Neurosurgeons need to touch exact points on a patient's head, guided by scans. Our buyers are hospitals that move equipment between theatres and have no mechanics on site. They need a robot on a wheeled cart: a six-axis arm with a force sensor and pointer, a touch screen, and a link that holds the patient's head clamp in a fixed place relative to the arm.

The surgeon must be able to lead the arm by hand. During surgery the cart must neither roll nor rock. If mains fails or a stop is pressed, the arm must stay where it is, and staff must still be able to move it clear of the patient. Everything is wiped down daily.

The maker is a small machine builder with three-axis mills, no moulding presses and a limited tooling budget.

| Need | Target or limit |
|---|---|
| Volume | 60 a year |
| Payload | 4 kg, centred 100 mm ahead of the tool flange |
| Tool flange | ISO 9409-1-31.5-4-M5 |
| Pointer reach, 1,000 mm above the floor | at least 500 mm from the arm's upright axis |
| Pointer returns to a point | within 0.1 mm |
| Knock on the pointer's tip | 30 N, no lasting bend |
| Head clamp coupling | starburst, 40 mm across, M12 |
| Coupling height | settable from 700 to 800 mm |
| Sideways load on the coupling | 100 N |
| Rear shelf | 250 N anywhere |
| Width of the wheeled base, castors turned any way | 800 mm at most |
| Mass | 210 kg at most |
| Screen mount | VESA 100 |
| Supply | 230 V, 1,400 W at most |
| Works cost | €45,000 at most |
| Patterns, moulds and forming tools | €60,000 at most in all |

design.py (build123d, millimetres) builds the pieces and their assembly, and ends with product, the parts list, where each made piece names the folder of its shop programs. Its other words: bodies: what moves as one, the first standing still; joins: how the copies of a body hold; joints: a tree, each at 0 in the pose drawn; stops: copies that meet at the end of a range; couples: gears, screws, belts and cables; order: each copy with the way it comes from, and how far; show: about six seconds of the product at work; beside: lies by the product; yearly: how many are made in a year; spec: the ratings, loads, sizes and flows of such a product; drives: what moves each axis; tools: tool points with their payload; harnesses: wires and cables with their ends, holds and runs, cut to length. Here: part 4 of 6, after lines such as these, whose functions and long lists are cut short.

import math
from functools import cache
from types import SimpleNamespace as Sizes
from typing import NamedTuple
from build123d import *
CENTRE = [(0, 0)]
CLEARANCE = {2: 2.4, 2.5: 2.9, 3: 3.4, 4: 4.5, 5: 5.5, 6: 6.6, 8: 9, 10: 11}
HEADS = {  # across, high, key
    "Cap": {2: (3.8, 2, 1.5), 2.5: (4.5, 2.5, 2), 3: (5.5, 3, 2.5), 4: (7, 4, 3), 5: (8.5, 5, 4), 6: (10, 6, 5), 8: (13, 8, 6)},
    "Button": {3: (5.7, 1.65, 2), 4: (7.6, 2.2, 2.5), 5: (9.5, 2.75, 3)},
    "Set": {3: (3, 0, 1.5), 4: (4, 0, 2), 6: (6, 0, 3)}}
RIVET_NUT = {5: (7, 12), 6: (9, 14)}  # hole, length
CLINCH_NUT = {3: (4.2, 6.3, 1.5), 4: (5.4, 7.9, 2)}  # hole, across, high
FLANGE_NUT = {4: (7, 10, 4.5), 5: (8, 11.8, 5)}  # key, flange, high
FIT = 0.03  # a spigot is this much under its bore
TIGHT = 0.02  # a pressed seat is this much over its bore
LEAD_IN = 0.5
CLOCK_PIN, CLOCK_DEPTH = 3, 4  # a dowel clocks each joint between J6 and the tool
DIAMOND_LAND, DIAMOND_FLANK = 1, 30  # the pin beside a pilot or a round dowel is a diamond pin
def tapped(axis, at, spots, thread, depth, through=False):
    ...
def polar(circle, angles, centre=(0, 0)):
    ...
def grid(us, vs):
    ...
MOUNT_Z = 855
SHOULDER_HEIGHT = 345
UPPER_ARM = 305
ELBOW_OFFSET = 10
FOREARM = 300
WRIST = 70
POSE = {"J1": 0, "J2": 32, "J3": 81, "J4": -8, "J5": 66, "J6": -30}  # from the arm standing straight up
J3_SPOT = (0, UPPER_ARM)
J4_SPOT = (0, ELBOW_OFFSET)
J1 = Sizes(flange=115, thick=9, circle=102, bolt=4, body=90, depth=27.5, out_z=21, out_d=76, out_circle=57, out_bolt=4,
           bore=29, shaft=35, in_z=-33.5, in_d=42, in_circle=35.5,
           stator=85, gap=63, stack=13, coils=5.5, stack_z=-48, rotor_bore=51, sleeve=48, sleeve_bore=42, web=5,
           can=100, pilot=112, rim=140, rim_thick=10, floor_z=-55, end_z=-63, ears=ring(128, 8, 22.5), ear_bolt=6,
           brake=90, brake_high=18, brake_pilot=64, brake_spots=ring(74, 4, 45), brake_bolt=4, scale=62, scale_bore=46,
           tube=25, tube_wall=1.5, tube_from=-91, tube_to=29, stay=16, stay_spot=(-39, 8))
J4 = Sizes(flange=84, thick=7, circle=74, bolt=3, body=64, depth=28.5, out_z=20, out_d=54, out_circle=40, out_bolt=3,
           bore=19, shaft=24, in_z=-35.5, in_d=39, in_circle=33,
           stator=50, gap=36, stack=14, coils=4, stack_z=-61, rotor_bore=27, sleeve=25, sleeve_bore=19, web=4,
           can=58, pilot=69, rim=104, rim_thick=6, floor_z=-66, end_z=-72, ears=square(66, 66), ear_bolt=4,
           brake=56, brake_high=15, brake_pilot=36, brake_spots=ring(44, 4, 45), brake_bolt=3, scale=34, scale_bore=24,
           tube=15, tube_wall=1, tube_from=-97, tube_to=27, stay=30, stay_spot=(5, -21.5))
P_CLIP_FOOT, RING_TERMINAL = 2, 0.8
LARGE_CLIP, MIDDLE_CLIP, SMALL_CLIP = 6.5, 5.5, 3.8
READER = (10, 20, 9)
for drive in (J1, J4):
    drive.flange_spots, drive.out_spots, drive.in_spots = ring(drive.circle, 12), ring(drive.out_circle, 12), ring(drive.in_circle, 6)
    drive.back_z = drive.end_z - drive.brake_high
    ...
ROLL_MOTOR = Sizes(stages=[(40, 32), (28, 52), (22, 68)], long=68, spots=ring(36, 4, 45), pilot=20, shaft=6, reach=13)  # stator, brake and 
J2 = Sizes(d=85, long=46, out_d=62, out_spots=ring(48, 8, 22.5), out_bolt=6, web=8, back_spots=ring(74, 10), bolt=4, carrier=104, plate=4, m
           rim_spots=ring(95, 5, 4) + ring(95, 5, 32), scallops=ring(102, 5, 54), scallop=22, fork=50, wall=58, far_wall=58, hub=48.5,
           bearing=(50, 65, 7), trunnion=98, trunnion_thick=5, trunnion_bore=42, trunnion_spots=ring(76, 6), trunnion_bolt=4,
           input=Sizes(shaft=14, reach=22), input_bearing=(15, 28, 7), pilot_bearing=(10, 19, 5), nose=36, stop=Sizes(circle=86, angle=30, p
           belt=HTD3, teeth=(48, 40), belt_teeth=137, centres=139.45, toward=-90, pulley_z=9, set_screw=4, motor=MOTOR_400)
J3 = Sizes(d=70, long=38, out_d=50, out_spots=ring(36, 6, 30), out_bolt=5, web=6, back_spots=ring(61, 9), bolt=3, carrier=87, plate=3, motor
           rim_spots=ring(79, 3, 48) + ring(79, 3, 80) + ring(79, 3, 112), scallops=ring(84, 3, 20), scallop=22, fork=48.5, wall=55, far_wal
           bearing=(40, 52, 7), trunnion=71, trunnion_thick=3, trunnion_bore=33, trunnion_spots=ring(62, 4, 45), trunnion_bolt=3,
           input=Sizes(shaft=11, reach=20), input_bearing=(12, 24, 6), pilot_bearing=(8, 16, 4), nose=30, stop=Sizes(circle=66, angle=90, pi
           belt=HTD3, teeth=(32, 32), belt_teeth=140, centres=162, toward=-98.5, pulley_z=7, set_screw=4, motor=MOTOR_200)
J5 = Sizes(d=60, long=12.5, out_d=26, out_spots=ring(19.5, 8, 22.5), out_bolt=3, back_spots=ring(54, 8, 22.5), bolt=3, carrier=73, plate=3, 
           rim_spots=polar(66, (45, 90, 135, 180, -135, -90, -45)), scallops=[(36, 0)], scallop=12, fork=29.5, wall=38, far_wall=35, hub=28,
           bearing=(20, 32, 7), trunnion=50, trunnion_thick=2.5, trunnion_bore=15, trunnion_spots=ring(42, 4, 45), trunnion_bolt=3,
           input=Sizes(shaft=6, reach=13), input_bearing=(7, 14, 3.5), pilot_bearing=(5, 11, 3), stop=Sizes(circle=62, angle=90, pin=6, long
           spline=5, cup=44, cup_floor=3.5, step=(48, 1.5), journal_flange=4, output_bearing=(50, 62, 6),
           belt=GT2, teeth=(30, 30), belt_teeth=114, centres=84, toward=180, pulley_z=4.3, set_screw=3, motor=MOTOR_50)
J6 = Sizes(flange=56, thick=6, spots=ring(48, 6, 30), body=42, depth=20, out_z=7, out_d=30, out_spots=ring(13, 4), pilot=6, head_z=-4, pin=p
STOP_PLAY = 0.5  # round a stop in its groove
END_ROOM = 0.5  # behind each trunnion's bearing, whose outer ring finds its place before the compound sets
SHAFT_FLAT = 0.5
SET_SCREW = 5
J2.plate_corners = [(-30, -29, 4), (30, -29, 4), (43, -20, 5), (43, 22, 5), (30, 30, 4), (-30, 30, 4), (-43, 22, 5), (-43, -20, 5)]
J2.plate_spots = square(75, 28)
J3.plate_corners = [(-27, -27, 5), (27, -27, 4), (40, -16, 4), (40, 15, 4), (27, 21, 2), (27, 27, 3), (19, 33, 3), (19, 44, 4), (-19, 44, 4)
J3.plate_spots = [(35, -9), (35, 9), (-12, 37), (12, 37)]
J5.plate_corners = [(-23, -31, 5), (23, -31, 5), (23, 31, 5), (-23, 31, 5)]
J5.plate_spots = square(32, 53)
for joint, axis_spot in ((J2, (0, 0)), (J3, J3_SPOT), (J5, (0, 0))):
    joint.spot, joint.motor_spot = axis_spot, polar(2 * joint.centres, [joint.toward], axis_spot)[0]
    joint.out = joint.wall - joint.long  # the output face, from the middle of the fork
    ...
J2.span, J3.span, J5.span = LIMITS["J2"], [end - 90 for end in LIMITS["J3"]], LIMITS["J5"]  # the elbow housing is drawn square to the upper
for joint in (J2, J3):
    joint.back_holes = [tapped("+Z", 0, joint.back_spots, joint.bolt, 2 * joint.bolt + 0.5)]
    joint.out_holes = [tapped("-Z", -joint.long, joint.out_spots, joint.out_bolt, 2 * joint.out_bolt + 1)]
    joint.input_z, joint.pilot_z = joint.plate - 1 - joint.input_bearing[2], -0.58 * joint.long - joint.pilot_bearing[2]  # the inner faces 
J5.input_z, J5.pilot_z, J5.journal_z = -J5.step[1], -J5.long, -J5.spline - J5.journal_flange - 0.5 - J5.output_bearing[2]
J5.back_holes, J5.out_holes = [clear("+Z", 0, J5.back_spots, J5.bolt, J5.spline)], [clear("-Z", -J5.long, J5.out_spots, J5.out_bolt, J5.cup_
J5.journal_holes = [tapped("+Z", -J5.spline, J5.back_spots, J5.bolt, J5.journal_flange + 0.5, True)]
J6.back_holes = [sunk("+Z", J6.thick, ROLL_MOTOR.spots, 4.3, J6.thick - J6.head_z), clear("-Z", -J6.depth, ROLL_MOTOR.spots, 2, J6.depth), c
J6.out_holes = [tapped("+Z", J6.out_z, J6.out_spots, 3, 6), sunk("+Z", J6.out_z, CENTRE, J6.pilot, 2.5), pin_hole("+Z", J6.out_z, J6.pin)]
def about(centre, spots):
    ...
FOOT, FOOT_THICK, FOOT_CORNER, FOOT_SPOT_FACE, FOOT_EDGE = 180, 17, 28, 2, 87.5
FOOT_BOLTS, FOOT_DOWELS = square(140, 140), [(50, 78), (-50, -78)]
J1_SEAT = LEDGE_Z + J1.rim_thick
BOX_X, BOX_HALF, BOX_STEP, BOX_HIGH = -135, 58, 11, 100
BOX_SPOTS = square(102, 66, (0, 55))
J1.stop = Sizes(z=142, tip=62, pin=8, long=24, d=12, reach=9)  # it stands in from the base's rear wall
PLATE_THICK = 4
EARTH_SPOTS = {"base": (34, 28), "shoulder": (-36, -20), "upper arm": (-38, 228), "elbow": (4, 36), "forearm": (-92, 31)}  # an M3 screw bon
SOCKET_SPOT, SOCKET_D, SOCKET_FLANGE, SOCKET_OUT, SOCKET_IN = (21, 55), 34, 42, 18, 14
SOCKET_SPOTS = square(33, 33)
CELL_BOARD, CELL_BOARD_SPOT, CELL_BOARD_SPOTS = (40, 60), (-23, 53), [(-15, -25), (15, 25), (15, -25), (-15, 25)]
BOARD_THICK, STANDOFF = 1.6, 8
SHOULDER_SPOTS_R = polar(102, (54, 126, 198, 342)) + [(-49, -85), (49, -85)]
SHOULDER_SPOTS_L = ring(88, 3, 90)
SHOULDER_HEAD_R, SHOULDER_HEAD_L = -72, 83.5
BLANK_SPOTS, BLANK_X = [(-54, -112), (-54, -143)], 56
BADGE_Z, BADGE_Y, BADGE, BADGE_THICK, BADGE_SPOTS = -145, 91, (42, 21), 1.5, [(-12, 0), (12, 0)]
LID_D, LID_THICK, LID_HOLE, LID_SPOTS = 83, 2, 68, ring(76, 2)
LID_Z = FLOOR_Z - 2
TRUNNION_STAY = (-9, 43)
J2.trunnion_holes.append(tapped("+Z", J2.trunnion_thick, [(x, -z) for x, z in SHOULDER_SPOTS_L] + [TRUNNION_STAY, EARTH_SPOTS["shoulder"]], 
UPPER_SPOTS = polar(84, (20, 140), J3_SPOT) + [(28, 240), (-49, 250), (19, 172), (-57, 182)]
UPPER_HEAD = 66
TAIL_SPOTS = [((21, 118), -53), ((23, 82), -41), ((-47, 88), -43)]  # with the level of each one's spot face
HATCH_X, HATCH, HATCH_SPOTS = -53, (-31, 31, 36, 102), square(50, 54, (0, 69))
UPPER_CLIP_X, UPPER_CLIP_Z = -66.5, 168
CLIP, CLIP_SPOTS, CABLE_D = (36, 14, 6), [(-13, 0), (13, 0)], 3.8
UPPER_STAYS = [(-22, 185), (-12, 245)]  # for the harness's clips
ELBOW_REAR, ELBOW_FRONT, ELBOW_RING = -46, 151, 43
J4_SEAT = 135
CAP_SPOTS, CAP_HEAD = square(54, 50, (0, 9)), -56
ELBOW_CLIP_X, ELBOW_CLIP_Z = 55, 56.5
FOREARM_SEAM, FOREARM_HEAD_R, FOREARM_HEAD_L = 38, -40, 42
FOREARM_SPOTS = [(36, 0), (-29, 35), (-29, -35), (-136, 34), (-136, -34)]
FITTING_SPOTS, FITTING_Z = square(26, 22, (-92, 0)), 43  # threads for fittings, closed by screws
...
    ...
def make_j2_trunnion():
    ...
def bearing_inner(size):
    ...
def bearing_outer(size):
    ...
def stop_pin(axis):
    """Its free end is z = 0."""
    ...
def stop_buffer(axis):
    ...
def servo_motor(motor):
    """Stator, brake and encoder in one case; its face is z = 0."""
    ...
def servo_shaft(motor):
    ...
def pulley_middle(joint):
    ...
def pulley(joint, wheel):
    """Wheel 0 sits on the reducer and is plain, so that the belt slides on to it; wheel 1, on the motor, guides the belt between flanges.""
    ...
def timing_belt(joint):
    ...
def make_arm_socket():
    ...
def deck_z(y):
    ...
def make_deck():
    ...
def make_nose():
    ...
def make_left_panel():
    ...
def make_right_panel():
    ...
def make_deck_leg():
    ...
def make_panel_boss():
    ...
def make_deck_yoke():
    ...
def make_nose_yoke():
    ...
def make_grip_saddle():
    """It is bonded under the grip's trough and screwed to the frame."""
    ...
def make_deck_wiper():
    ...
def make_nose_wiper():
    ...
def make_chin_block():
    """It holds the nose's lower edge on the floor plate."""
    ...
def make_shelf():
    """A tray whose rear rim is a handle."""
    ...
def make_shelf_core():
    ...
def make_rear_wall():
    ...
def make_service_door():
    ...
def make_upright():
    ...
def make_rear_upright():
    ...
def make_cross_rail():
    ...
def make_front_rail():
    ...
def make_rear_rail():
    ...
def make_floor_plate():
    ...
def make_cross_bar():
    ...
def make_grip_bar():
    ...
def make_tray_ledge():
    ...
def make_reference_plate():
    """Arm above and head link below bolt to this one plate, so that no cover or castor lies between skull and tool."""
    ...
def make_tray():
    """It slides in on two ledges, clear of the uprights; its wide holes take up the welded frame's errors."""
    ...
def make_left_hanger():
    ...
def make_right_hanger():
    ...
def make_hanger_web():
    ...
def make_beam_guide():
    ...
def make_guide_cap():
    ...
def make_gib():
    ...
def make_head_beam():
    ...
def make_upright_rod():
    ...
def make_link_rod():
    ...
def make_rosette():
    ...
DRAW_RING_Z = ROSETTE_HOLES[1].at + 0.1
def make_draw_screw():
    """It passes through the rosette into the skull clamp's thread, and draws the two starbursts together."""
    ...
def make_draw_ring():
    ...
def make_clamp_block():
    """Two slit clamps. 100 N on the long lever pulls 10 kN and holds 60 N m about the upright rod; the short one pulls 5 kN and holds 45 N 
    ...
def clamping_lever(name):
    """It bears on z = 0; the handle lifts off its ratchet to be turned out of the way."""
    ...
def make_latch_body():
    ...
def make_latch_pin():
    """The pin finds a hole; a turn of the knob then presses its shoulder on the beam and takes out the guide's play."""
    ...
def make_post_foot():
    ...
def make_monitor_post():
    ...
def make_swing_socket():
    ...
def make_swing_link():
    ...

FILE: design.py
def make_swing_head():
    with BuildPart() as head:
        add(turned([(0, -30), (8, -30), (8, 0), (19, 0), (19, 42, 5), (0, 42)]))
        add(prism("X", slots(56, 26, [(-15, 25)]), -12, 12))
        add(rod("X", 10.05, -12, 12, [(-30, 25)]), mode=CUT)
        add(prism("Z", stop_groove(PAN_STOP, [-HEAD_TURN - end for end in PAN_RANGE]), 0, PAN_STOP.reach + STOP_PLAY), mode=CUT)
    return head.part


def make_swing_plate():
    with BuildPart() as plate:
        add(prism("Y", window(-58, 58, -58, 58, 8) - discs(CLEARANCE[4], VESA), -27, -24))
        add([prism("X", outline([(-25, -16), (9, -9, 8), (9, 9, 8), (-25, 16)]), side * 12.05, side * 17) for side in (-1, 1)])
        add(rod("X", 10, -17, 17))
    return plate.part


def screen_window(under_bezel=0):
    side, top, bottom = (width - under_bezel for width in MONITOR_BEZEL)
    return window(side - MONITOR[0] / 2, MONITOR[0] / 2 - side, bottom - MONITOR[2] / 2, MONITOR[2] / 2 - top)


def make_monitor():
    with BuildPart() as monitor:
        add(prism("Y", window(-MONITOR[0] / 2, MONITOR[0] / 2, -MONITOR[2] / 2, MONITOR[2] / 2, 5), 0, MONITOR[1]))
        fillet(monitor.faces().sort_by(Axis.Y)[-1].edges(), 4)
        add(prism("Y", window(-MONITOR_HUMP[0] / 2, MONITOR_HUMP[0] / 2, -MONITOR_HUMP[2] / 2, MONITOR_HUMP[2] / 2, 20), MONITOR[1], MONITOR[1] + MONITOR_HUMP[1]))
        fillet(monitor.faces().sort_by(Axis.Y)[-1].edges(), 3)
        add(prism("Y", slots(16, 3, grid(range(-120, 121, 10), [72]), 90), 41, 44), mode=CUT)  # vents
        add(rod("Y", 5, -0.6, 0, grid(range(200, 249, 12), [9 - MONITOR[2] / 2])))  # buttons
        add([prism("Y", screen_window(), 0, 1), prism("Y", screen_window(2.5), 1, 3), *bores(MONITOR_HOLES)], mode=CUT)
    return monitor.part


def make_monitor_screen():
    return prism("Y", screen_window(1), 1, 3)


# ---------------------------------------------------------------- bought parts of the cart
def make_castor_stem():
    with BuildPart() as stem:
        add([rod("Z", 12, FLOOR_BOTTOM - 50, FLOOR_TOP), prism("Z", hexagon(30), FLOOR_BOTTOM - 8, FLOOR_BOTTOM)])
    return stem.part

def make_castor_body():
    with BuildPart() as body:
        add(prism("X", outline([(-20, 70, 10), (25, 28, 14), (62, 40, 14), (62, 104), (-20, 112)]), -11, 11))
        add(rod("Z", 44, 104, FLOOR_BOTTOM - 8))
        add(prism("X", (discs(CASTOR_D + 12, [CASTOR_AXLE]) - discs(CASTOR_D + 5, [CASTOR_AXLE])) & window(-40, 100, 72, 120), -35, 35))  # hood
        add(prism("X", outline([(60, 96), (108, 92, 2), (108, 98, 2), (60, 103)]), -16, 16))  # brake pedal
        add(rod("Z", 12.05, FLOOR_BOTTOM - 51, FLOOR_BOTTOM), mode=CUT)
        add(rod("X", 12.1, -12, 12, [CASTOR_AXLE]), mode=CUT)
        add([on("+X", 0, CASTOR_AXLE) * sleeve(14, CASTOR_D + 5, side * 11, side * 40) for side in (-1, 1)], mode=CUT)
    return body.part


def make_castor_wheels():
    half = [(6, 11.2), (12, 11.2), (12, 13), (CASTOR_D / 2, 13, 4), (CASTOR_D / 2, 35, 5), (38, 35), (36, 33), (0, 37)]
    return turned([(r, -z, *radius) for r, z, *radius in half[::-1]] + half)


def make_jack_body():
    """Motor, gearing and self-locking screw stand in line over the ram. The flange bears under the floor plate, so that its screws carry no weight."""
    with BuildPart() as body:
        add(prism("Z", window(-JACK_FLANGE[0] / 2, JACK_FLANGE[0] / 2, -JACK / 2, JACK / 2, 8) - discs(CLEARANCE[8], JACK_BOLTS), JACK_BOTTOM, FLOOR_BOTTOM))
        add(prism("Z", window(-JACK / 2, JACK / 2, -JACK / 2, JACK / 2, 8), FLOOR_BOTTOM, JACK_TOP))
        add(rod("Z", JACK_RAM + 0.05, JACK_BOTTOM, FLOOR_TOP + 60 + JACK_STROKE), mode=CUT)
    return body.part


def make_jack():
    return turned([(0, 0), (JACK_PAD / 2, 0), (JACK_PAD / 2, 6), (JACK_RAM / 2, 12), (JACK_RAM / 2, FLOOR_TOP + 60), (0, FLOOR_TOP + 60)])


def nut(thread, across, high):
    with BuildPart() as hexagonal:
        extrude(hexagon(across), amount=high)
        add(rod("Z", thread, 0, high), mode=CUT)
    return hexagonal.part


def cabinet(name):
    """A boxed unit with a foot flange, louvres and the sockets that the wiring names."""
    (x, y), z, (wide, long, high), thread = UNITS[name]
    with BuildPart() as unit:
        add(prism("Z", window(x - wide / 2, x + wide / 2, y - long / 2 - 13, y + long / 2 + 13, 3) - discs(CLEARANCE[thread], UNIT_SPOTS[name]), z, z + UNIT_FOOT))
        add(prism("Y", outline([(x - wide / 2, z), (x + wide / 2, z), (x + wide / 2, z + high, 4), (x - wide / 2, z + high, 4)]), y - long / 2, y + long / 2))
        add(prism("Z", slots(wide - 20, 4, grid([x], range(round(y - long / 2) + 12, round(y - long / 6), 10))), z + high - 1.5, z + high), mode=CUT)
        for owner, kind, axis, at, spot in SOCKETS.values():
            if owner == name:
                u, v = SOCKET_SIZES.get(kind) or SOCKET_SIZES[kind.split()[0]]
                add(on(axis, at, spot) * block(-u / 2, u / 2, -v / 2, v / 2, -1, SOCKET_RIM))
    return unit.part


def make_fan():
    with BuildPart() as fan:
        add(prism("Z", window(-FAN / 2, FAN / 2, -FAN / 2, FAN / 2, 4) - discs(FAN - 4), 0, FAN_THICK))
        add(rod("Z", 30, 1, FAN_THICK - 1))
        add([Rot(0, 0, k * 360 / 7) * Pos(0, 0, FAN_THICK / 2) * Rot(40, 0, 0) * block(10, FAN / 2 - 1.8, -8, 8, -0.6, 0.6) for k in range(7)])
        add(bores(FAN_HOLES), mode=CUT)
    return fan.part


def make_mains_inlet():
    wide, high = INLET
    with BuildPart() as inlet:
        add(prism("Z", window(-25, 25, -high / 2 - 4, high / 2 + 4, 4) - discs(CLEARANCE[3], INLET_SPOTS), 0, 3))
        add(prism("Z", window(-wide / 2, wide / 2, -high / 2, high / 2, 1.5), -40, 0))
        add(prism("Z", outline([(-12, 22), (12, 22), (12, 10), (7, 5), (-7, 5), (-12, 10)]), -13, 3), mode=CUT)
        add(block(-9, 9, -21, -9, 3, 6))  # rocker
    return inlet.part


def make_stop_button():
    return turned([(0, -42), (9, -42), (9, -14), (11, -14), (11, 0), (15, 0), (15, 10), (10, 10), (10, 17), (20, 17), (20, 27, 6), (0, 30)])


def panel_control(front, mode=Mode.ADD):
    """A threaded barrel with a bezel, and what stands on that or is sunk in it."""
    with BuildPart() as control:
        add(turned([(0, -CONTROL_DEPTH), (10, -CONTROL_DEPTH), (10, -14), (CONTROL_D / 2, -14), (CONTROL_D / 2, 0), (14.5, 0), (14.5, 4, 1.5), (0, 4)]))
        add(front, mode=mode)
    return control.part


def make_foot_switch():
    """A hold-to-run pedal under a guard, with a mushroom stop on top; its cord leaves at the origin's side."""
    with BuildPart() as switch:
        add(prism("Y", outline([(-75, 0), (75, 0), (75, 125, 25), (-75, 125, 25)]), -200, 0))
        add(prism("Y", outline([(-71, 6), (71, 6), (71, 121, 21), (-71, 121, 21)]), -200, -40), mode=CUT)
        add(prism("X", outline([(-185, 6), (-40, 6), (-40, 48), (-185, 26, 5)]), -40, 40))
        add(Pos(0, -45, 125) * turned([(0, 0), (15, 0), (15, 10), (10, 10), (10, 17), (20, 17), (20, 27, 6), (0, 30)]))
    return switch.part


def make_pedal_socket():
    return turned([(0, -16), (8, -16), (8, 0), (10, 0), (10, 2), (7.5, 2), (7.5, 1), (0, 1)])


def hinge_leaf(side):
    """Side -1 is fixed and has the outer knuckles and the pin."""
    with BuildPart() as leaf:
        add(prism("Z", window(*sorted((side * 5.5, side * 20)), -22, 22, 2) - discs(CLEARANCE[3], [(side * u, v) for u, v in HINGE_SPOTS]), 0, 4))
        for start, end in ((-10, 10),) if side > 0 else ((-22, -10.1), (10.1, 22)):
            add([rod("Y", 2 * HINGE_KNUCKLE - 0.4, start, end, [(0, HINGE_KNUCKLE)]), block(*sorted((side * 2, side * 8)), start, end, 0.5, 4)])
        add(rod("Y", 4 + 0.1 * (side > 0), -22, 22, [(0, HINGE_KNUCKLE)]), mode=CUT if side > 0 else Mode.ADD)
    return leaf.part


def make_lock_body():
    return turned([(6.05, -14), (LOCK_D / 2, -14), (LOCK_D / 2, 0), (11.5, 0), (10.5, 3), (6.05, 3)])


LOCK_HOLES = [tapped("-Z", -16, CENTRE, 4, 8)]


def make_lock_plug():
    with BuildPart() as plug:
        add(turned([(0, -14.1), (6, -14.1), (6, 3.1), (8, 3.1), (8, 4.5), (0, 4.5)]))
        add(block(-3.5, 3.5, -3.5, 3.5, -16, -14))
        add([block(-4, 4, -0.8, 0.8, 0, 5), *bores(LOCK_HOLES)], mode=CUT)
    return plug.part


def make_lock_cam():
    with BuildPart() as cam:
        add(prism("Y", outline([(-9, -14.1), (17, -14.1), (23, -1.6), (40, -1.6), (40, -3.6), (24.3, -3.6), (18.3, LOCK_CAM_BACK), (-9, LOCK_CAM_BACK)]), -8, 8))
        add(block(-3.5, 3.5, -3.5, 3.5, -17, -14), mode=CUT)
    return cam.part


def grommet(name):
    hole, bore = (d / 2 for d in GROMMETS[name][1:])
    return turned([(bore, 2, 1), (hole + 3, 2, 1.5), (hole + 3, 0), (hole, 0), (hole, -DECK_WALL), (hole + 2, -DECK_WALL), (hole + 2, -DECK_WALL - 2, 1.5), (bore, -DECK_WALL - 2, 1)])


# ---------------------------------------------------------------- standard parts
@cache
def screw(name):
    """Cap M4x12 and the like: the head bears on z = 0, the shank points to -z."""
    kind, size = name.split()
    thread, long = map(float, size[1:].split("x"))
    across, high, key = HEADS[kind][thread]
    head = {"Cap": [(across / 2, 0), (across / 2, high - 0.3), (across / 2 - 0.3, high)], "Button": [(across / 2, 0), (across / 2, 0.3), (0.4 * across, 0.7 * high), (0.65 * key, high)], "Set": []}[kind]
    with BuildPart() as fastener:
        add(turned([(0, -long), (thread / 2, -long), (thread / 2, 0), *head, (0, high)]))
        add(prism("Z", hexagon(key), high - 0.6 * (high or thread), high), mode=CUT)
    return fastener.part


def insert(thread):
    return sleeve(thread, thread + 1, -INSERT[thread], 0)


def rivet_nut(thread):
    """Flush with the tube's face at z = 0; the bulge that setting raises behind the wall is left out"""
    hole, long = RIVET_NUT[thread]
    return turned([(thread / 2, -long), (hole / 2 - LEAD_IN, -long), ((hole + TIGHT) / 2, LEAD_IN - long), ((hole + TIGHT) / 2, 0), (hole / 2 - 0.6, 0), (hole / 2 - 0.6, -long / 2), (thread / 2, -long / 2)])


def clinch_nut(thread):
    """It stands on the sheet's back at z = 0; the sheet flows into its undercut shank, which is drawn plain"""
    hole, across, high = CLINCH_NUT[thread]
    return turned([(thread / 2, -1.4), ((hole + TIGHT) / 2, -1.4), ((hole + TIGHT) / 2, 0), (across / 2, 0), (across / 2, high), (thread / 2, high)])


def flange_nut(thread):
    key, flange, high = FLANGE_NUT[thread]
    with BuildPart() as serrated:
        add([nut(thread, key, high), sleeve(thread, flange, 0, 1)])
    return serrated.part


def dowel(d, long):
    return rod("Z", d, 0, long)


def diamond_pin(d, shank, head):
    """Its round shank is pressed in below z = 0. The head bears on two lands along y and is relieved along x, where the holes' distance scatters."""
    r, slope = (d - FIT) / 2, math.tan(math.radians(DIAMOND_FLANK))
    half = DIAMOND_LAND / 2 + slope * math.sqrt(r ** 2 - DIAMOND_LAND ** 2 / 4)
    with BuildPart() as pin:
        add(turned([(0, 0), (r, 0), (r, head - LEAD_IN), (r - LEAD_IN, head), (0, head)]))
        add(prism("Z", outline([(half, 0), (0, half / slope), (-half, 0), (0, -half / slope)]), 0, head), mode=KEEP)
        add(rod("Z", d, -shank, 0))
    return pin.part


def p_clip_eye(bore):
    """The middle of the loop, from the screw's foot."""
    return bore / 2 + 4.5, 0, bore / 2 + 1


def p_clip(bore):
    x, _, z = p_clip_eye(bore)
    with BuildPart() as clip:
        add([rod("Y", bore + 2, -4, 4, [(x, z)]), block(-4, x, -4, 4, 0, P_CLIP_FOOT)])
        add([rod("Y", bore, -4, 4, [(x, z)]), rod("Z", CLEARANCE[3], 0, P_CLIP_FOOT)], mode=CUT)
    return clip.part


def standoff_holes(long):
    return [tapped("+Z", long, CENTRE, 3, 5.5, True)]


def standoff(long):
    with BuildPart() as post:
        add([prism("Z", hexagon(5.5), 0, long), rod("Z", 3, -5, 0)])
        add(bores(standoff_holes(long)), mode=CUT)
    return post.part


# ---------------------------------------------------------------- where everything sits
AT_CART = Location()
AT_BASE = Pos(0, 0, MOUNT_Z) * Rot(0, 0, -90)
AT_SHOULDER = AT_BASE * Pos(0, 0, SHOULDER_HEIGHT) * Rot(0, 0, POSE["J1"])
AT_UPPER = AT_SHOULDER * Rot(0, POSE["J2"], 0)
AT_ELBOW = AT_UPPER * Pos(0, 0, UPPER_ARM) * Rot(0, POSE["J3"] - 90, 0)
AT_FOREARM = AT_ELBOW * Pos(FOREARM, 0, ELBOW_OFFSET) * Rot(POSE["J4"], 0, 0)
AT_WRIST = AT_FOREARM * Rot(0, POSE["J5"], 0)
AT_TOOL = AT_WRIST * Rot(POSE["J6"], 0, 0) * on("+X", WRIST)
AT_PROBE = AT_TOOL * Pos(*PROBE_SPOT)
AT_PLUG = AT_TOOL * on("-X", PLUG_FROM, PLUG_SPOT)

# Each axis: the links it joins, where its reducer sits, where the output stands, and the reducer's ratio
AXES = {"J1": J1, "J2": J2, "J3": J3, "J4": J4, "J5": J5, "J6": J6}
for name, fixed, moved, seat_at, sense, ratio in (
        ("J1", "cart", "shoulder", AT_BASE * Pos(0, 0, J1_SEAT), 1, 80), ("J2", "shoulder", "upper arm", AT_SHOULDER * on("-Y", -J2.wall), -1, 100),
        ("J3", "upper arm", "elbow", AT_UPPER * on("-Y", -J3.wall, J3_SPOT), -1, 100), ("J4", "elbow", "forearm", AT_ELBOW * on("+X", J4_SEAT, J4_SPOT), 1, 80),
        ("J5", "forearm", "wrist", AT_FOREARM * on("+Y", J5.wall), 1, 80), ("J6", "wrist", "tool", AT_WRIST * on("+X", J6_SEAT), 1, 50)):
    vars(AXES[name]).update(name=name, fixed=fixed, moved=moved, at=seat_at, out_at=seat_at * Rot(0, 0, sense * POSE[name]), sense=sense, ratio=ratio)
J3.out_at = AT_ELBOW * on("-Y", -J3.wall)
HOLLOW, BELTED = (J1, J4), (J2, J3, J5)
for joint in BELTED:
    joint.motor_at = joint.at * Pos(*polar(2 * joint.centres, [joint.toward])[0])
    joint.trunnion_at = joint.at * on("-Z", -joint.wall - joint.far_wall)
    joint.bearing_at = joint.trunnion_at * Pos(0, 0, joint.hub + END_ROOM - joint.far_wall - joint.bearing[2])
    joint.input_at, joint.pilot_at = joint.at * Pos(0, 0, joint.input_z), joint.at * Pos(0, 0, joint.pilot_z)
for joint, link, side in ((J2, AT_SHOULDER, "+Y"), (J3, AT_UPPER, "+Y"), (J5, AT_FOREARM, "-Y")):
    joint.stop_at = link * on(side, sum(way(side)) * (joint.hub - joint.stop.reach), *joint.stop.spots)
J1.stop_at = AT_BASE * on("-X", -J1.stop.tip, (0, J1.stop.z))
STOPPED = (J1, *BELTED)
J4.bearing_at, J5.journal_at = J4.at * Pos(0, 0, J4.tail_z), J5.at * Pos(0, 0, J5.journal_z)
J6.motor_at = J6.at * Pos(0, 0, -J6.depth)

AT_SOCKET = AT_BASE * on("-X", BOX_X - PLATE_THICK, SOCKET_SPOT)
AT_CELL_BOARD = AT_BASE * on("+X", BOX_X + STANDOFF, CELL_BOARD_SPOT)
AT_IO_BOARD = on("+Z", TRAY_Z + STANDOFF, IO_BOARD_SPOT)
AT_BADGES = [AT_SHOULDER * on("+Y", BADGE_Y, (0, BADGE_Z)), AT_SHOULDER * on("-Y", -BADGE_Y, (0, BADGE_Z))]
AT_CLIPS = [AT_UPPER * on("-X", UPPER_CLIP_X, (0, UPPER_CLIP_Z)), AT_ELBOW * on("+Z", ELBOW_CLIP_Z, (ELBOW_CLIP_X, 0)) * Rot(0, 0, 90)]
AT_POST = Pos(*POST_SPOT)
AT_SWING = AT_POST * Pos(0, 0, SWING_Z)
AT_SWING_LINK = AT_SWING * Rot(0, 0, SWING_TURN)
AT_SWING_HEAD = AT_SWING_LINK * Pos(SWING_LENGTH, 0, SWING_RISE) * Rot(0, 0, HEAD_TURN)
AT_TILT = AT_SWING_HEAD * Pos(0, -30, 25) * Rot(MONITOR_TILT, 0, 0)
AT_MONITOR = AT_TILT * Pos(0, -70, 0)
AT_LATCH = on("+Z", GUIDE_BOTTOM, (0, LATCH_Y))
AT_BLOCK = Pos(0, ROD_Y, BLOCK_TOP) * Rot(0, 0, BLOCK_TURN)
AT_LINK_ROD = AT_BLOCK * on("+Y", -LINK_TO, LINK_SPOT)
AT_ROSETTE = AT_BLOCK * Pos(LINK_SPOT[0], -LINK_TO - ROSETTE_D / 2, LINK_SPOT[1] - ROSETTE_ROD_Z) * Rot(0, 0, 90)
AT_DRAW_SCREW, AT_DRAW_RING = AT_ROSETTE * on("-Z", 0), AT_ROSETTE * Pos(0, 0, DRAW_RING_Z)
AT_LEVERS = {name: AT_BLOCK * Location(Plane(point(axis, level, spot), way("+Z").cross(way(axis)), way(axis))) for name, (axis, level, spot, _) in LEVERS.items()}
AT_BOSSES = [on(axis, side * (UPRIGHT_X + TUBE / 2), spot) for axis, side in (("+X", 1), ("-X", -1)) for spot in PANEL_SPOTS]
AT_WHEELS = [Pos(*spot) * on("+X", 0, CASTOR_AXLE) for spot in CASTOR_SPOTS]
AT_HINGES = [on("+Y", WALL_FACE, (HINGE_X, z)) for z in HINGE_Z]
AT_LOCK, AT_INLET, AT_PEDAL = (on("+Y", WALL_FACE, spot) for spot in (LOCK_SPOT, INLET_SPOT, PEDAL_SPOT))
AT_CONTROLS = {key: on("+Y", WALL_FACE, spot) for key, (_, spot) in CONTROLS.items()}
AT_STOP = Pos(*STOP_SPOT, deck_z(STOP_SPOT[1])) * Rot(DECK_SLOPE, 0, 0)
AT_JACKS = [Pos(*spot) * Rot(0, 0, turn) for spot, turn in JACKS]
AT_FOOT_SWITCH = Pos(*FOOT_SWITCH_SPOT)
AT_DECK_WIPER = Pos(0, 0, PLATEAU_Z - DECK_WALL - WIPER_THICK)
AT_NOSE_WIPER = Pos(0, SEAM_Y, PLATEAU_Z - NOSE_WALL) * Rot(NOSE_DRAFT, 0, 0) * Pos(0, -SEAM_Y, -WIPER_THICK)
AT_GROMMETS = {name: Pos(*spot, PLATEAU_Z) for name, (spot, _, _) in GROMMETS.items()}
BEHIND_WALL = on("-Z", -WALL_THICK)


def each(frame, axis, at, spots=CENTRE):
    return [frame * on(axis, at, spot) for spot in spots]


def radial(frame, axis, at, spot):
    """The place on an end face, with x pointing away from its middle."""
    return frame * Location(Plane(point(axis, at, spot), point(axis, 0, spot), way(axis)))


AT_INSERTS = [*(place * on("-Z", 0) for place in AT_BOSSES), *each(AT_CART, "-Z", MOUNT_Z, LEG_SPOTS), *each(AT_CART, "-Z", FLOOR_TOP, CHIN_SPOTS), *each(AT_CART, "-Z", SHELF_Z, SHELF_SPOTS),
              *each(AT_CART, "-Z", SADDLE_Z, SADDLE_SPOTS)]
AT_UPRIGHTS, AT_REAR_UPRIGHTS = ([Pos(x, y) * Rot(0, 0, 180 * (x < 0)) for x, y in grid(SIDES, rows)] for rows in ((FRONT_Y, MIDDLE_Y), [REAR_Y]))
AT_RIVET_NUTS = each(AT_CART, "+Y", WALL_Y, grid(SIDES, WALL_BOLT_Z))
AT_CLINCH_NUTS = [*each(AT_CART, "-Z", TRAY_Z - TRAY_THICK, TRAY_HOLES[1].spots), *each(AT_CART, "-Y", WALL_Y, WALL_NUTS + DOOR_NUTS)]
AT_EARTH_NUTS = each(AT_CART, "-Y", WALL_Y, [WALL_EARTH, DOOR_EARTH])
AT_CELL_CLIP = Pos(0, REAR_Y, RAIL_Z) * on("-Z", -TUBE / 2, *RAIL_HOLES[1].spots) * Rot(0, 0, 90)
AT_CELL = AT_CELL_CLIP * Pos(*p_clip_eye(CELL[0])) * on("-Y", 0)
AT_STANDOFFS = [*each(AT_CELL_BOARD, "+Z", -STANDOFF, CELL_BOARD_SPOTS), *each(AT_IO_BOARD, "+Z", -STANDOFF, IO_BOARD_SPOTS)]
P_CLIPS = {  # bore, link and place of each clip of the arm's harness
    "Large P-clip-1": (LARGE_CLIP, "cart", J1.at * on("-Z", J1.back_z - J1.stay, J1.stay_spot) * Rot(0, 0, 90)),
    "P-clip-1": (MIDDLE_CLIP, "shoulder", J2.trunnion_at * on("+Z", J2.trunnion_thick, TRUNNION_STAY)),
    **{f"P-clip-{k}": (MIDDLE_CLIP, "upper arm", AT_UPPER * on("+Y", J3.wall, spot)) for k, spot in enumerate(UPPER_STAYS, 2)},
    "P-clip-4": (MIDDLE_CLIP, "elbow", J4.at * on("-Z", J4.back_z - J4.stay, J4.stay_spot) * Rot(0, 0, -90)),
    "Small P-clip-1": (SMALL_CLIP, "forearm", AT_FOREARM * on("-Y", -J5.far_wall, FOREARM_STAY) * Rot(0, 0, -90))}
EARTHS = {link: (copy, frame * on(axis, level, EARTH_SPOTS[link])) for link, copy, frame, axis, level in (
    ("base", "Socket plate-1", AT_BASE, "+X", BOX_X), ("shoulder", "J2 trunnion-1", J2.trunnion_at, "+Z", J2.trunnion_thick), ("upper arm", "Upper arm-1", AT_UPPER, "+Y", J3.wall),
    ("elbow", "Elbow housing-1", AT_ELBOW, "-X", ELBOW_REAR), ("forearm", "Forearm-1", AT_FOREARM, "-Y", -J5.far_wall))}
AT_CLOCK_PINS = [radial(AT_TOOL, "-Z", -FLANGE_THICK, *J6.pin), radial(AT_TOOL, "+Z", ADAPTER_THICK, *ADAPTER_PIN),
                 radial(AT_TOOL, "+Z", SENSOR_FROM, *SENSOR_RIM_PIN), radial(AT_TOOL, "-Z", SENSOR_TO + 1, *SENSOR_HUB_PIN)]
AT_TOOL_PINS = [radial(AT_TOOL, "-Z", 0, *FLANGE_PIN), radial(AT_TOOL, "+Z", FRONT_PLATE_TO, MOUNT_PINS[5])]

# Sets of screws: size, the body they move with, and where their heads bear. All in the arm, and all set screws, get medium thread locker
SCREWS = {
    "reference plate": ("Cap M8x30", "cart", each(AT_CART, "+Z", MOUNT_Z, TABLE_BOLTS)),
    "hangers": ("Cap M8x20", "cart", each(AT_CART, "-Z", BAR_TOP - HANGER_THICK, HANGER_BOLTS)),
    "guide left": ("Cap M8x16", "cart", each(AT_CART, "+X", GUIDE_HALF + HANGER_THICK, GUIDE_BOLTS)),
    "guide right": ("Cap M8x16", "cart", each(AT_CART, "-X", -GUIDE_HALF - HANGER_THICK, GUIDE_BOLTS)),
    "webs left": ("Cap M6x16", "cart", each(AT_CART, "+X", GUIDE_HALF + HANGER_THICK, WEB_SPOTS)),
    "webs right": ("Cap M6x16", "cart", each(AT_CART, "-X", -GUIDE_HALF - HANGER_THICK, WEB_SPOTS)),
    "upright rod": ("Cap M8x30", "beam", each(AT_CART, "-Y", BEAM_FROM, [(0, BEAM_Z)])),
    "guide cap": ("Cap M5x12", "cart", each(AT_CART, "+Z", GUIDE_TOP + GUIDE_CAP_THICK, GUIDE_CAP_SPOTS)),
    "beam stop": ("Cap M6x10", "beam", each(AT_CART, "+Z", BEAM_Z + BEAM / 2, [(0, BEAM_STOP_Y)])),
    "floor units": ("Cap M5x12", "cart", each(AT_CART, "+Z", FLOOR_TOP + UNIT_FOOT, UNIT_SPOTS["Isolation transformer"] + UNIT_SPOTS["Backup battery"])),
    "earth stud": ("Cap M5x25", "cart", each(AT_CART, "-Z", FLOOR_BOTTOM, [EARTH_SPOT])),
    "wall earth": ("Button M4x10", "cart", each(AT_CART, "+Y", WALL_FACE, [WALL_EARTH])),
    "door earth": ("Button M4x10", "door", each(AT_CART, "+Y", WALL_FACE, [DOOR_EARTH])),
    "tray": ("Button M5x12", "cart", each(AT_CART, "+Z", TRAY_Z, TRAY_BOLTS)),
    "jacks": ("Cap M8x20", "cart", [bolt for place in AT_JACKS for bolt in each(place, "-Z", JACK_BOTTOM, JACK_BOLTS)]),
    "saddle": ("Cap M5x20", "cart", each(AT_CART, "-Z", REAR_TOP, SADDLE_SPOTS)),
    "gib": ("Set M6x12", "cart", each(AT_CART, "+X", GIB_BACK + 12, GIB_SPOTS)),
    "link stop": ("Cap M4x8", "link rod", each(AT_LINK_ROD, "+Y", (ROD_D - FIT) / 2, LINK_HOLES[0].spots)),
    "tray units": ("Cap M4x8", "cart", each(AT_CART, "+Z", TRAY_Z + UNIT_FOOT, TRAY_SPOTS)),
    "interface board": ("Button M3x6", "cart", each(AT_IO_BOARD, "+Z", BOARD_THICK, IO_BOARD_SPOTS)),
    "post foot": ("Cap M6x20", "cart", each(AT_POST, "+Z", MOUNT_Z + POST_FOOT[1], POST_FOOT_SPOTS)),
    "post": ("Set M6x8", "cart", each(AT_POST * Pos(0, 0, MOUNT_Z), "-X", -POST_D / 2 - 8, POST_FOOT_HOLES[1].spots)),
    "swing socket": ("Set M6x8", "cart", each(AT_SWING, "+X", POST_D / 2 + 8, SWING_SOCKET_HOLES[0].spots)),
    "monitor": ("Cap M4x10", "monitor", each(AT_TILT, "+Y", -24, VESA)),
    "deck": ("Cap M5x30", "cart", each(AT_CART, "-Z", BAR_TOP, LEG_SPOTS)),
    "left panel": ("Cap M5x12", "cart", each(AT_CART, "-X", INSIDE_X + TUBE - TUBE_WALL, PANEL_SPOTS)),
    "right panel": ("Cap M5x12", "cart", each(AT_CART, "+X", TUBE_WALL - TUBE - INSIDE_X, PANEL_SPOTS)),
    "collar": ("Cap M4x40", "cart", each(AT_CART, "-Y", COLLAR_HEAD_Y, COLLAR_SPOTS)),
    "chin": ("Cap M5x20", "cart", each(AT_CART, "-Z", FLOOR_BOTTOM, CHIN_SPOTS)),
    "rear wall": ("Button M5x16", "cart", each(AT_CART, "+Y", WALL_FACE, grid(SIDES, WALL_BOLT_Z))),
    "fans": ("Button M4x10", "cart", each(AT_CART, "+Y", WALL_FACE, [spot for fan in FAN_SPOTS for spot in about(fan, FAN_BOLTS)])),

    "inlet": ("Button M3x8", "cart", each(AT_INLET, "+Z", 3, INLET_SPOTS)),
    "wall leaves": ("Button M3x8", "cart", [place for hinge in AT_HINGES for place in each(hinge, "+Z", 4, [(-u, v) for u, v in HINGE_SPOTS])]),
    "door leaves": ("Button M3x8", "door", [place for hinge in AT_HINGES for place in each(hinge, "+Z", 4, HINGE_SPOTS)]),
    "lock": ("Button M4x8", "lock", each(AT_LOCK, "-Z", LOCK_CAM_BACK - LOCK_WASHER[2])),
    "shelf core": ("Cap M6x20", "cart", each(AT_CART, "+Y", WALL_FACE + CORE_THICK, SHELF_BOLTS)),
    "shelf": ("Cap M5x12", "cart", each(AT_CART, "-Z", SHELF_Z - CORE_THICK, SHELF_SPOTS)),
    "foot": ("Cap M8x30", "cart", each(AT_BASE, "+Z", FOOT_THICK - FOOT_SPOT_FACE, FOOT_BOLTS)),
    "socket plate": ("Cap M4x12", "cart", each(AT_BASE, "-X", BOX_X - PLATE_THICK, BOX_SPOTS)),
    "cell clip": ("Button M3x6", "cart", each(AT_CELL_CLIP, "+Z", P_CLIP_FOOT)),
    "arm socket": ("Button M3x8", "cart", each(AT_SOCKET, "+Z", 3, SOCKET_SPOTS)),
    "encoder board": ("Button M3x6", "cart", each(AT_CELL_BOARD, "+Z", BOARD_THICK, CELL_BOARD_SPOTS)),
    "floor lid": ("Button M3x6", "shoulder", each(AT_SHOULDER, "+Z", LID_Z + LID_THICK, LID_SPOTS)),
    "blanks": ("Cap M3x6", "shoulder", each(AT_SHOULDER, "+X", BLANK_X, BLANK_SPOTS)),
    "left badge": ("Button M3x6", "shoulder", each(AT_BADGES[0], "+Z", BADGE_THICK, BADGE_SPOTS)),
    "right badge": ("Button M3x6", "shoulder", each(AT_BADGES[1], "+Z", BADGE_THICK, BADGE_SPOTS)),
    "Shoulder belt cover": ("Cap M3x12", "shoulder", each(AT_SHOULDER, "-Y", SHOULDER_HEAD_R, SHOULDER_SPOTS_R)),
    "Shoulder cap": ("Cap M3x25", "shoulder", each(AT_SHOULDER, "+Y", SHOULDER_HEAD_L, SHOULDER_SPOTS_L)),
    "Upper belt cover": ("Cap M3x12", "upper arm", each(AT_UPPER, "-Y", -UPPER_HEAD, UPPER_SPOTS)),
    "cover tail": ("Cap M3x8", "upper arm", [AT_UPPER * on("-Y", y - 4, spot) for spot, y in TAIL_SPOTS]),
    "Upper cable cover": ("Cap M3x12", "upper arm", each(AT_UPPER, "+Y", UPPER_HEAD, UPPER_SPOTS)),
    "Upper hatch": ("Cap M3x8", "upper arm", each(AT_UPPER, "-X", HATCH_X - 2, HATCH_SPOTS)),
    "Elbow cap": ("Cap M3x16", "elbow", each(AT_ELBOW, "-X", CAP_HEAD, CAP_SPOTS)),
    "Forearm belt cover": ("Cap M3x8", "forearm", each(AT_FOREARM, "+Y", FOREARM_HEAD_L, FOREARM_SPOTS)),
    "Forearm cable cover": ("Cap M3x6", "forearm", each(AT_FOREARM, "-Y", FOREARM_HEAD_R, FOREARM_SPOTS)),
    **{f"{link} clip": ("Button M3x12", link, each(place, "+Z", CLIP[2], CLIP_SPOTS)) for link, place in zip(("upper arm", "elbow"), AT_CLIPS)},
    "fittings": ("Cap M4x6", "forearm", each(AT_FOREARM, "+Z", FITTING_Z, FITTING_SPOTS)),
    **{clip: ("Button M3x6", link, each(place, "+Z", P_CLIP_FOOT)) for clip, (_, link, place) in P_CLIPS.items()},
    # The shoulder's earth screw is the short one: the cheek lies right behind its thread
    **{f"{link} earth": ("Cap M3x5" if link == "shoulder" else "Button M3x6", link.replace("base", "cart"), each(place, "+Z", RING_TERMINAL)) for link, (_, place) in EARTHS.items()},
    "J6 motor": ("Cap M2x20", "wrist", each(J6.at, "+Z", J6.head_z, ROLL_MOTOR.spots)),
    "J6 reducer": ("Cap M3x12", "wrist", each(J6.at, "+Z", J6.thick, J6.spots)),
    "flange": ("Cap M3x8", "tool", each(AT_TOOL, "+Z", -FLANGE_RECESS[1], J6.out_spots)),
    "adapter": ("Button M5x12", "tool", each(AT_TOOL, "+Z", ADAPTER_HOLES[1].at, FLANGE_SPOTS)),
    "back plate": ("Cap M4x10", "tool", each(AT_TOOL, "+Z", BACK_PLATE_HOLES[1].at, ADAPTER_SPOTS)),
    "sensor": ("Cap M3x30", "tool", each(AT_TOOL, "+Z", SENSOR_TO - SENSOR_HOLES[0].depth, SENSOR_RIM_SPOTS)),
    "front plate": ("Cap M5x12", "tool", each(AT_TOOL, "+Z", FRONT_PLATE_HOLES[1].at, SENSOR_HUB_SPOTS))}
for drive, ear, flange, output in ((J1, "M6x20", "M4x16", "M4x16"), (J4, "M4x12", "M3x12", "M3x12")):
    SCREWS |= {f"{drive.name} ears": (f"Cap {ear}", drive.fixed, each(drive.at, "+Z", 0, drive.ears)),
               f"{drive.name} reducer": (f"Cap {flange}", drive.fixed, each(drive.at, "+Z", drive.thick, drive.flange_spots)),
               f"{drive.name} output": (f"Cap {output}", drive.moved, each(drive.out_at, "+Z", drive.tube_to, drive.out_spots)),
               f"{drive.name} input": ("Cap M3x8", f"{drive.name} rotor", each(drive.at, "-Z", drive.in_z - drive.web, drive.in_spots)),
               f"{drive.name} brake": ("Cap M4x25" if drive is J1 else "Cap M3x20", drive.fixed, each(drive.at, "-Z", drive.back_z, drive.brake_spots)),
               f"{drive.name} reader": ("Cap M2.5x12", drive.fixed, each(drive.at, "-Z", drive.back_z - READER[2], drive.reader_spots))}
for joint, carrier_screw, plate_screw, output, motor_screw, trunnion_screw in (
        (J2, "Cap M4x12", "Cap M4x12", "Cap M6x20", "Cap M5x12", "Cap M4x12"), (J3, "Cap M3x8", "Cap M3x10", "Cap M5x16", "Cap M4x10", "Cap M3x8"),
        (J5, "Button M3x8", "Button M3x8", "Cap M3x8", "Cap M4x8", "Button M3x8")):
    output_heads = ("+Z", J5.cup_floor - J5.long) if joint is J5 else ("-Z", -joint.long - joint.web)
    SCREWS |= {f"{joint.name} reducer": ("Button M3x12" if joint is J5 else carrier_screw, joint.fixed, each(joint.at, "+Z", joint.plate, joint.back_spots)),
               f"{joint.name} carrier": (carrier_screw, joint.fixed, each(joint.at, "+Z", joint.plate, joint.rim_spots)),
               f"{joint.name} plate": (plate_screw, joint.fixed, each(joint.motor_at, "+Z", joint.motor_plate, joint.plate_spots)),
               f"{joint.name} motor": (motor_screw, joint.fixed, each(joint.motor_at, "-Z", -joint.motor.flange, joint.motor.spots)),
               f"{joint.name} output": (output, joint.moved, each(joint.out_at, *output_heads, joint.out_spots)),
               f"{joint.name} trunnion": (trunnion_screw, joint.fixed, each(joint.trunnion_at, "+Z", joint.trunnion_thick, joint.trunnion_spots))}
    for shaft, place, size in zip(("input", "rotor"), (joint.at, joint.motor_at), joint.shafts):
        SCREWS[f"{joint.name} {shaft} pulley"] = (f"Set M{joint.set_screw}x{SET_SCREW}", f"{joint.name} {shaft}",
                                                  each(place, "+X", size.shaft / 2 - SHAFT_FLAT + SET_SCREW, [(0, pulley_middle(joint))]))
SCREW_PLACES, SCREW_COPIES = {}, {}
for key, (size, _, places) in SCREWS.items():
    SCREW_COPIES[key] = [f"{size.replace(' ', ' screw ')}-{len(SCREW_PLACES.get(size, [])) + k + 1}" for k in range(len(places))]
    SCREW_PLACES[size] = SCREW_PLACES.get(size, []) + places

if __name__ == "__main__":
    upright, rear_upright, front_rail, rear_rail, cross_bar = make_upright(), make_rear_upright(), make_front_rail(), make_rear_rail(), make_cross_bar()
    castor_stem, castor_body, castor_wheels, jack = make_castor_stem(), make_castor_body(), make_castor_wheels(), make_jack()
    deck_leg, panel_boss, fan, oval_plate, cable_clip = make_deck_leg(), make_panel_boss(), make_fan(), make_oval_plate(), make_cable_clip()
    wall_leaf, door_leaf, hanger_web, j1_bush, j4_bush = hinge_leaf(-1), hinge_leaf(1), make_hanger_web(), cable_bush(J1), cable_bush(J4)
    earth_nut, rivet_m5, rivet_m6, clinch_m3, clinch_m4 = flange_nut(4), rivet_nut(5), rivet_nut(6), clinch_nut(3), clinch_nut(4)
    tool_dowel, board_standoff, harness_clip, insert_m3, insert_m4, insert_m5 = diamond_pin(5, 6, 8), standoff(STANDOFF), p_clip(MIDDLE_CLIP), insert(3), insert(4), insert(5)
    clock_pin, jack_body, tray_ledge = diamond_pin(CLOCK_PIN, CLOCK_DEPTH, CLOCK_DEPTH), make_jack_body(), make_tray_ledge()
    push_button, panel_nut = panel_control(rod("Z", 20, 4, 6)), nut(CONTROL_D, 27, 5)
    assembly = Compound(children=[
        AT_CART * make_floor_plate(),  # Floor plate-1
        *[place * upright for place in AT_UPRIGHTS],  # Upright
        *[place * rear_upright for place in AT_REAR_UPRIGHTS],  # Rear upright
        *[Pos(x, 0, RAIL_Z) * front_rail for x in SIDES],  # Front rail
        *[Pos(x, 0, RAIL_Z) * rear_rail for x in SIDES],  # Rear rail
        Pos(0, REAR_Y, RAIL_Z) * make_cross_rail(),  # Cross rail-1
        *[Pos(0, y, UPRIGHT_TOP) * cross_bar for y in (FRONT_Y, MIDDLE_Y)],  # Cross bar
        *[Pos(*spot) * castor_stem for spot in CASTOR_SPOTS],  # Castor stem
        *[Pos(*spot) * castor_body for spot in CASTOR_SPOTS],  # Castor body
        *[place * castor_wheels for place in AT_WHEELS],  # Castor wheels
        *[place * jack_body for place in AT_JACKS],  # Jack body
        *[place * jack for place in AT_JACKS],  # Jack
        *[Pos(x, 0, TRAY_Z - TRAY_THICK) * tray_ledge for x, _ in TRAY_BOLTS[::2]],  # Tray ledge
        Pos(0, 0, REAR_TOP) * make_grip_bar(),  # Grip bar-1
        AT_CART * make_reference_plate(),  # Reference plate-1
        AT_CART * make_beam_guide(),  # Beam guide-1
        AT_CART * make_head_beam(),  # Head beam-1
        AT_CART * make_gib(),  # Gib-1
        AT_CART * make_left_hanger(),  # Left hanger-1
        AT_CART * make_right_hanger(),  # Right hanger-1
        Pos(0, 0, GUIDE_TOP) * make_guide_cap(),  # Guide cap-1
        AT_LATCH * make_latch_body(),  # Latch body-1
        AT_LATCH * make_latch_pin(),  # Latch pin-1
        Pos(0, ROD_Y, BEAM_Z + BEAM / 2) * make_upright_rod(),  # Upright rod-1
        AT_BLOCK * make_clamp_block(),  # Clamp block-1
        AT_LINK_ROD * make_link_rod(),  # Link rod-1
        AT_ROSETTE * make_rosette(),  # Rosette-1
        AT_DRAW_SCREW * make_draw_screw(),  # Draw screw-1
        AT_DRAW_RING * make_draw_ring(),  # Draw screw ring-1
        AT_LEVERS["Long lever"] * clamping_lever("Long lever"),  # Long lever-1
        AT_LEVERS["Short lever"] * clamping_lever("Short lever"),  # Short lever-1
        *[Pos(0, y, WEB_Z) * hanger_web for y in WEB_Y],  # Hanger web
        AT_CART * make_tray(),  # Tray-1
        AT_CART * cabinet("Isolation transformer"),  # Isolation transformer-1
        AT_CART * cabinet("Backup battery"),  # Backup battery-1
        AT_CART * cabinet("Arm controller"),  # Arm controller-1
        AT_CART * cabinet("Computer"),  # Computer-1
        AT_CART * cabinet("Power supply"),  # Power supply-1
        AT_CART * cabinet("Safety relay"),  # Safety relay-1
        on("+Z", FLOOR_TOP, EARTH_SPOT) * flange_nut(5),  # Earth nut M5-1
        AT_IO_BOARD * make_interface_board(),  # Interface board-1
        AT_CART * make_deck(),  # Deck-1
        AT_CART * make_deck_yoke(),  # Deck yoke-1
        AT_CART * make_nose(),  # Nose-1
        AT_CART * make_nose_yoke(),  # Nose yoke-1
        AT_CART * make_chin_block(),  # Chin block-1
        AT_CART * make_left_panel(),  # Left panel-1
        AT_CART * make_right_panel(),  # Right panel-1
        *[Pos(*spot, MOUNT_Z) * deck_leg for spot in LEG_SPOTS],  # Deck leg
        *[place * panel_boss for place in AT_BOSSES],  # Panel boss
        AT_CART * make_grip_saddle(),  # Grip saddle-1
        AT_DECK_WIPER * make_deck_wiper(),  # Deck wiper-1
        AT_NOSE_WIPER * make_nose_wiper(),  # Nose wiper-1
        AT_GROMMETS["Sensor grommet"] * grommet("Sensor grommet"),  # Sensor grommet-1
        AT_GROMMETS["Monitor grommet"] * grommet("Monitor grommet"),  # Monitor grommet-1
        AT_GROMMETS["Post grommet"] * grommet("Post grommet"),  # Post grommet-1
        AT_CART * make_rear_wall(),  # Rear wall-1
        AT_CART * make_service_door(),  # Service door-1
        AT_CART * make_shelf_core(),  # Shelf core-1
        AT_CART * make_shelf(),  # Shelf-1
        *[on("-Y", WALL_Y, spot) * fan for spot in FAN_SPOTS],  # Fan
        AT_INLET * make_mains_inlet(),  # Mains inlet-1
        AT_STOP * make_stop_button(),  # Stop button-1
        AT_STOP * on("-Z", -DECK_WALL) * nut(CONTROL_D, 30, 5),  # Stop button nut-1
        *[AT_CONTROLS[key] * push_button for key in ("start", "reset", "release")],  # Push button
        AT_CONTROLS["images"] * panel_control(block(-6.3, 6.3, -2.6, 2.6, -5, 4), CUT),  # USB socket-1
        AT_CONTROLS["hospital"] * panel_control(block(-6, 6, -4, 4, -10, 4), CUT),  # Network socket-1
        AT_CONTROLS["feet"] * panel_control(prism("X", slots(26, 20, [(0, 13)], 90), -1, 1)),  # Key switch-1
        AT_CONTROLS["selector"] * panel_control(prism("Z", slots(24, 8), 4, 18)),  # Brake selector-1
        *[place * BEHIND_WALL * panel_nut for place in AT_CONTROLS.values()],  # Panel nut
        AT_FOOT_SWITCH * make_foot_switch(),  # Foot switch-1
        AT_PEDAL * make_pedal_socket(),  # Pedal socket-1
        AT_PEDAL * BEHIND_WALL * nut(16, 19, 3),  # Pedal socket nut-1
        *[place * wall_leaf for place in AT_HINGES],  # Wall leaf
        *[place * door_leaf for place in AT_HINGES],  # Door leaf
        AT_LOCK * make_lock_body(),  # Lock body-1
        AT_LOCK * make_lock_plug(),  # Lock plug-1
        AT_LOCK * make_lock_cam(),  # Lock cam-1
        AT_LOCK * on("-Z", LOCK_CAM_BACK) * sleeve(*LOCK_WASHER[:2], 0, LOCK_WASHER[2]),  # Lock washer-1
        AT_LOCK * BEHIND_WALL * nut(LOCK_D, 22, 3),  # Lock nut-1
        AT_POST * Pos(0, 0, MOUNT_Z) * make_post_foot(),  # Post foot-1
        AT_POST * make_monitor_post(),  # Monitor post-1
        AT_SWING * make_swing_socket(),  # Swing socket-1
        AT_SWING_LINK * make_swing_link(),  # Swing link-1
        AT_SWING_HEAD * make_swing_head(),  # Swing head-1
        AT_TILT * make_swing_plate(),  # Swing plate-1
        AT_MONITOR * make_monitor(),  # Monitor-1
        AT_MONITOR * make_monitor_screen(),  # Monitor screen-1
        AT_BASE * make_base(),  # Base-1
        AT_BASE * make_socket_plate(),  # Socket plate-1
        AT_SOCKET * make_arm_socket(),  # Arm socket-1
        AT_CELL_BOARD * make_encoder_board(),  # Encoder board-1
        J1.at * make_j1_motor_housing(),  # J1 motor housing-1
        J1.at * make_j1_rotor_shaft(),  # J1 rotor shaft-1
        J1.at * make_j1_cable_tube(),  # J1 cable tube-1
        J1.at * hollow_reducer(J1),  # J1 reducer-1
        J1.out_at * hollow_output(J1),  # J1 output-1
        J1.at * hollow_input(J1),  # J1 wave generator-1
        J1.at * stator(J1),  # J1 stator-1
        J1.at * rotor(J1),  # J1 rotor-1
        J1.at * brake(J1),  # J1 brake-1
        J1.at * brake_disc(J1),  # J1 brake disc-1
        J1.at * encoder_ring(J1),  # J1 encoder ring-1
        J1.at * encoder_reader(J1),  # J1 encoder reader-1
        J1.at * on("-Z", J1.back_z, J1.stay_spot) * standoff(J1.stay),  # J1 stay-1
        J4.at * on("-Z", J4.back_z, J4.stay_spot) * standoff(J4.stay),  # J4 stay-1
        J1.stop_at * stop_pin(J1),  # J1 stop pin-1
        J1.stop_at * stop_buffer(J1),  # J1 buffer-1
        AT_SHOULDER * make_shoulder(),  # Shoulder-1
        AT_SHOULDER * make_shoulder_belt_cover(),  # Shoulder belt cover-1
        AT_SHOULDER * make_shoulder_cap(),  # Shoulder cap-1
        AT_SHOULDER * Pos(0, 0, LID_Z) * make_floor_lid(),  # Floor lid-1
        *[place * oval_plate for place in AT_BADGES],  # Oval plate
        J2.at * make_j2_carrier(),  # J2 carrier-1
        J2.motor_at * make_j2_motor_plate(),  # J2 motor plate-1
        J2.trunnion_at * make_j2_trunnion(),  # J2 trunnion-1
        J2.at * cup_reducer(J2),  # J2 reducer-1
        J2.out_at * cup_output(J2),  # J2 output-1
        J2.at * wave_generator(J2),  # J2 wave generator-1
        J2.at * pulley(J2, 0),  # J2 input pulley-1
        J2.motor_at * servo_motor(J2.motor),  # J2 motor-1
        J2.motor_at * servo_shaft(J2.motor),  # J2 rotor-1
        J2.motor_at * pulley(J2, 1),  # J2 rotor pulley-1
        J2.at * Rot(0, 0, J2.toward) * timing_belt(J2),  # J2 belt-1
        J2.bearing_at * bearing_inner(J2.bearing),  # J2 bearing inner ring-1
        J2.bearing_at * bearing_outer(J2.bearing),  # J2 bearing outer ring-1
        J2.input_at * bearing_inner(J2.input_bearing),  # J2 input bearing inner ring-1
        J2.input_at * bearing_outer(J2.input_bearing),  # J2 input bearing outer ring-1
        J2.pilot_at * bearing_inner(J2.pilot_bearing),  # J2 pilot bearing inner ring-1
        J2.pilot_at * bearing_outer(J2.pilot_bearing),  # J2 pilot bearing outer ring-1
        J2.stop_at * stop_pin(J2),  # J2 stop pin-1
        J2.stop_at * stop_buffer(J2),  # J2 buffer-1
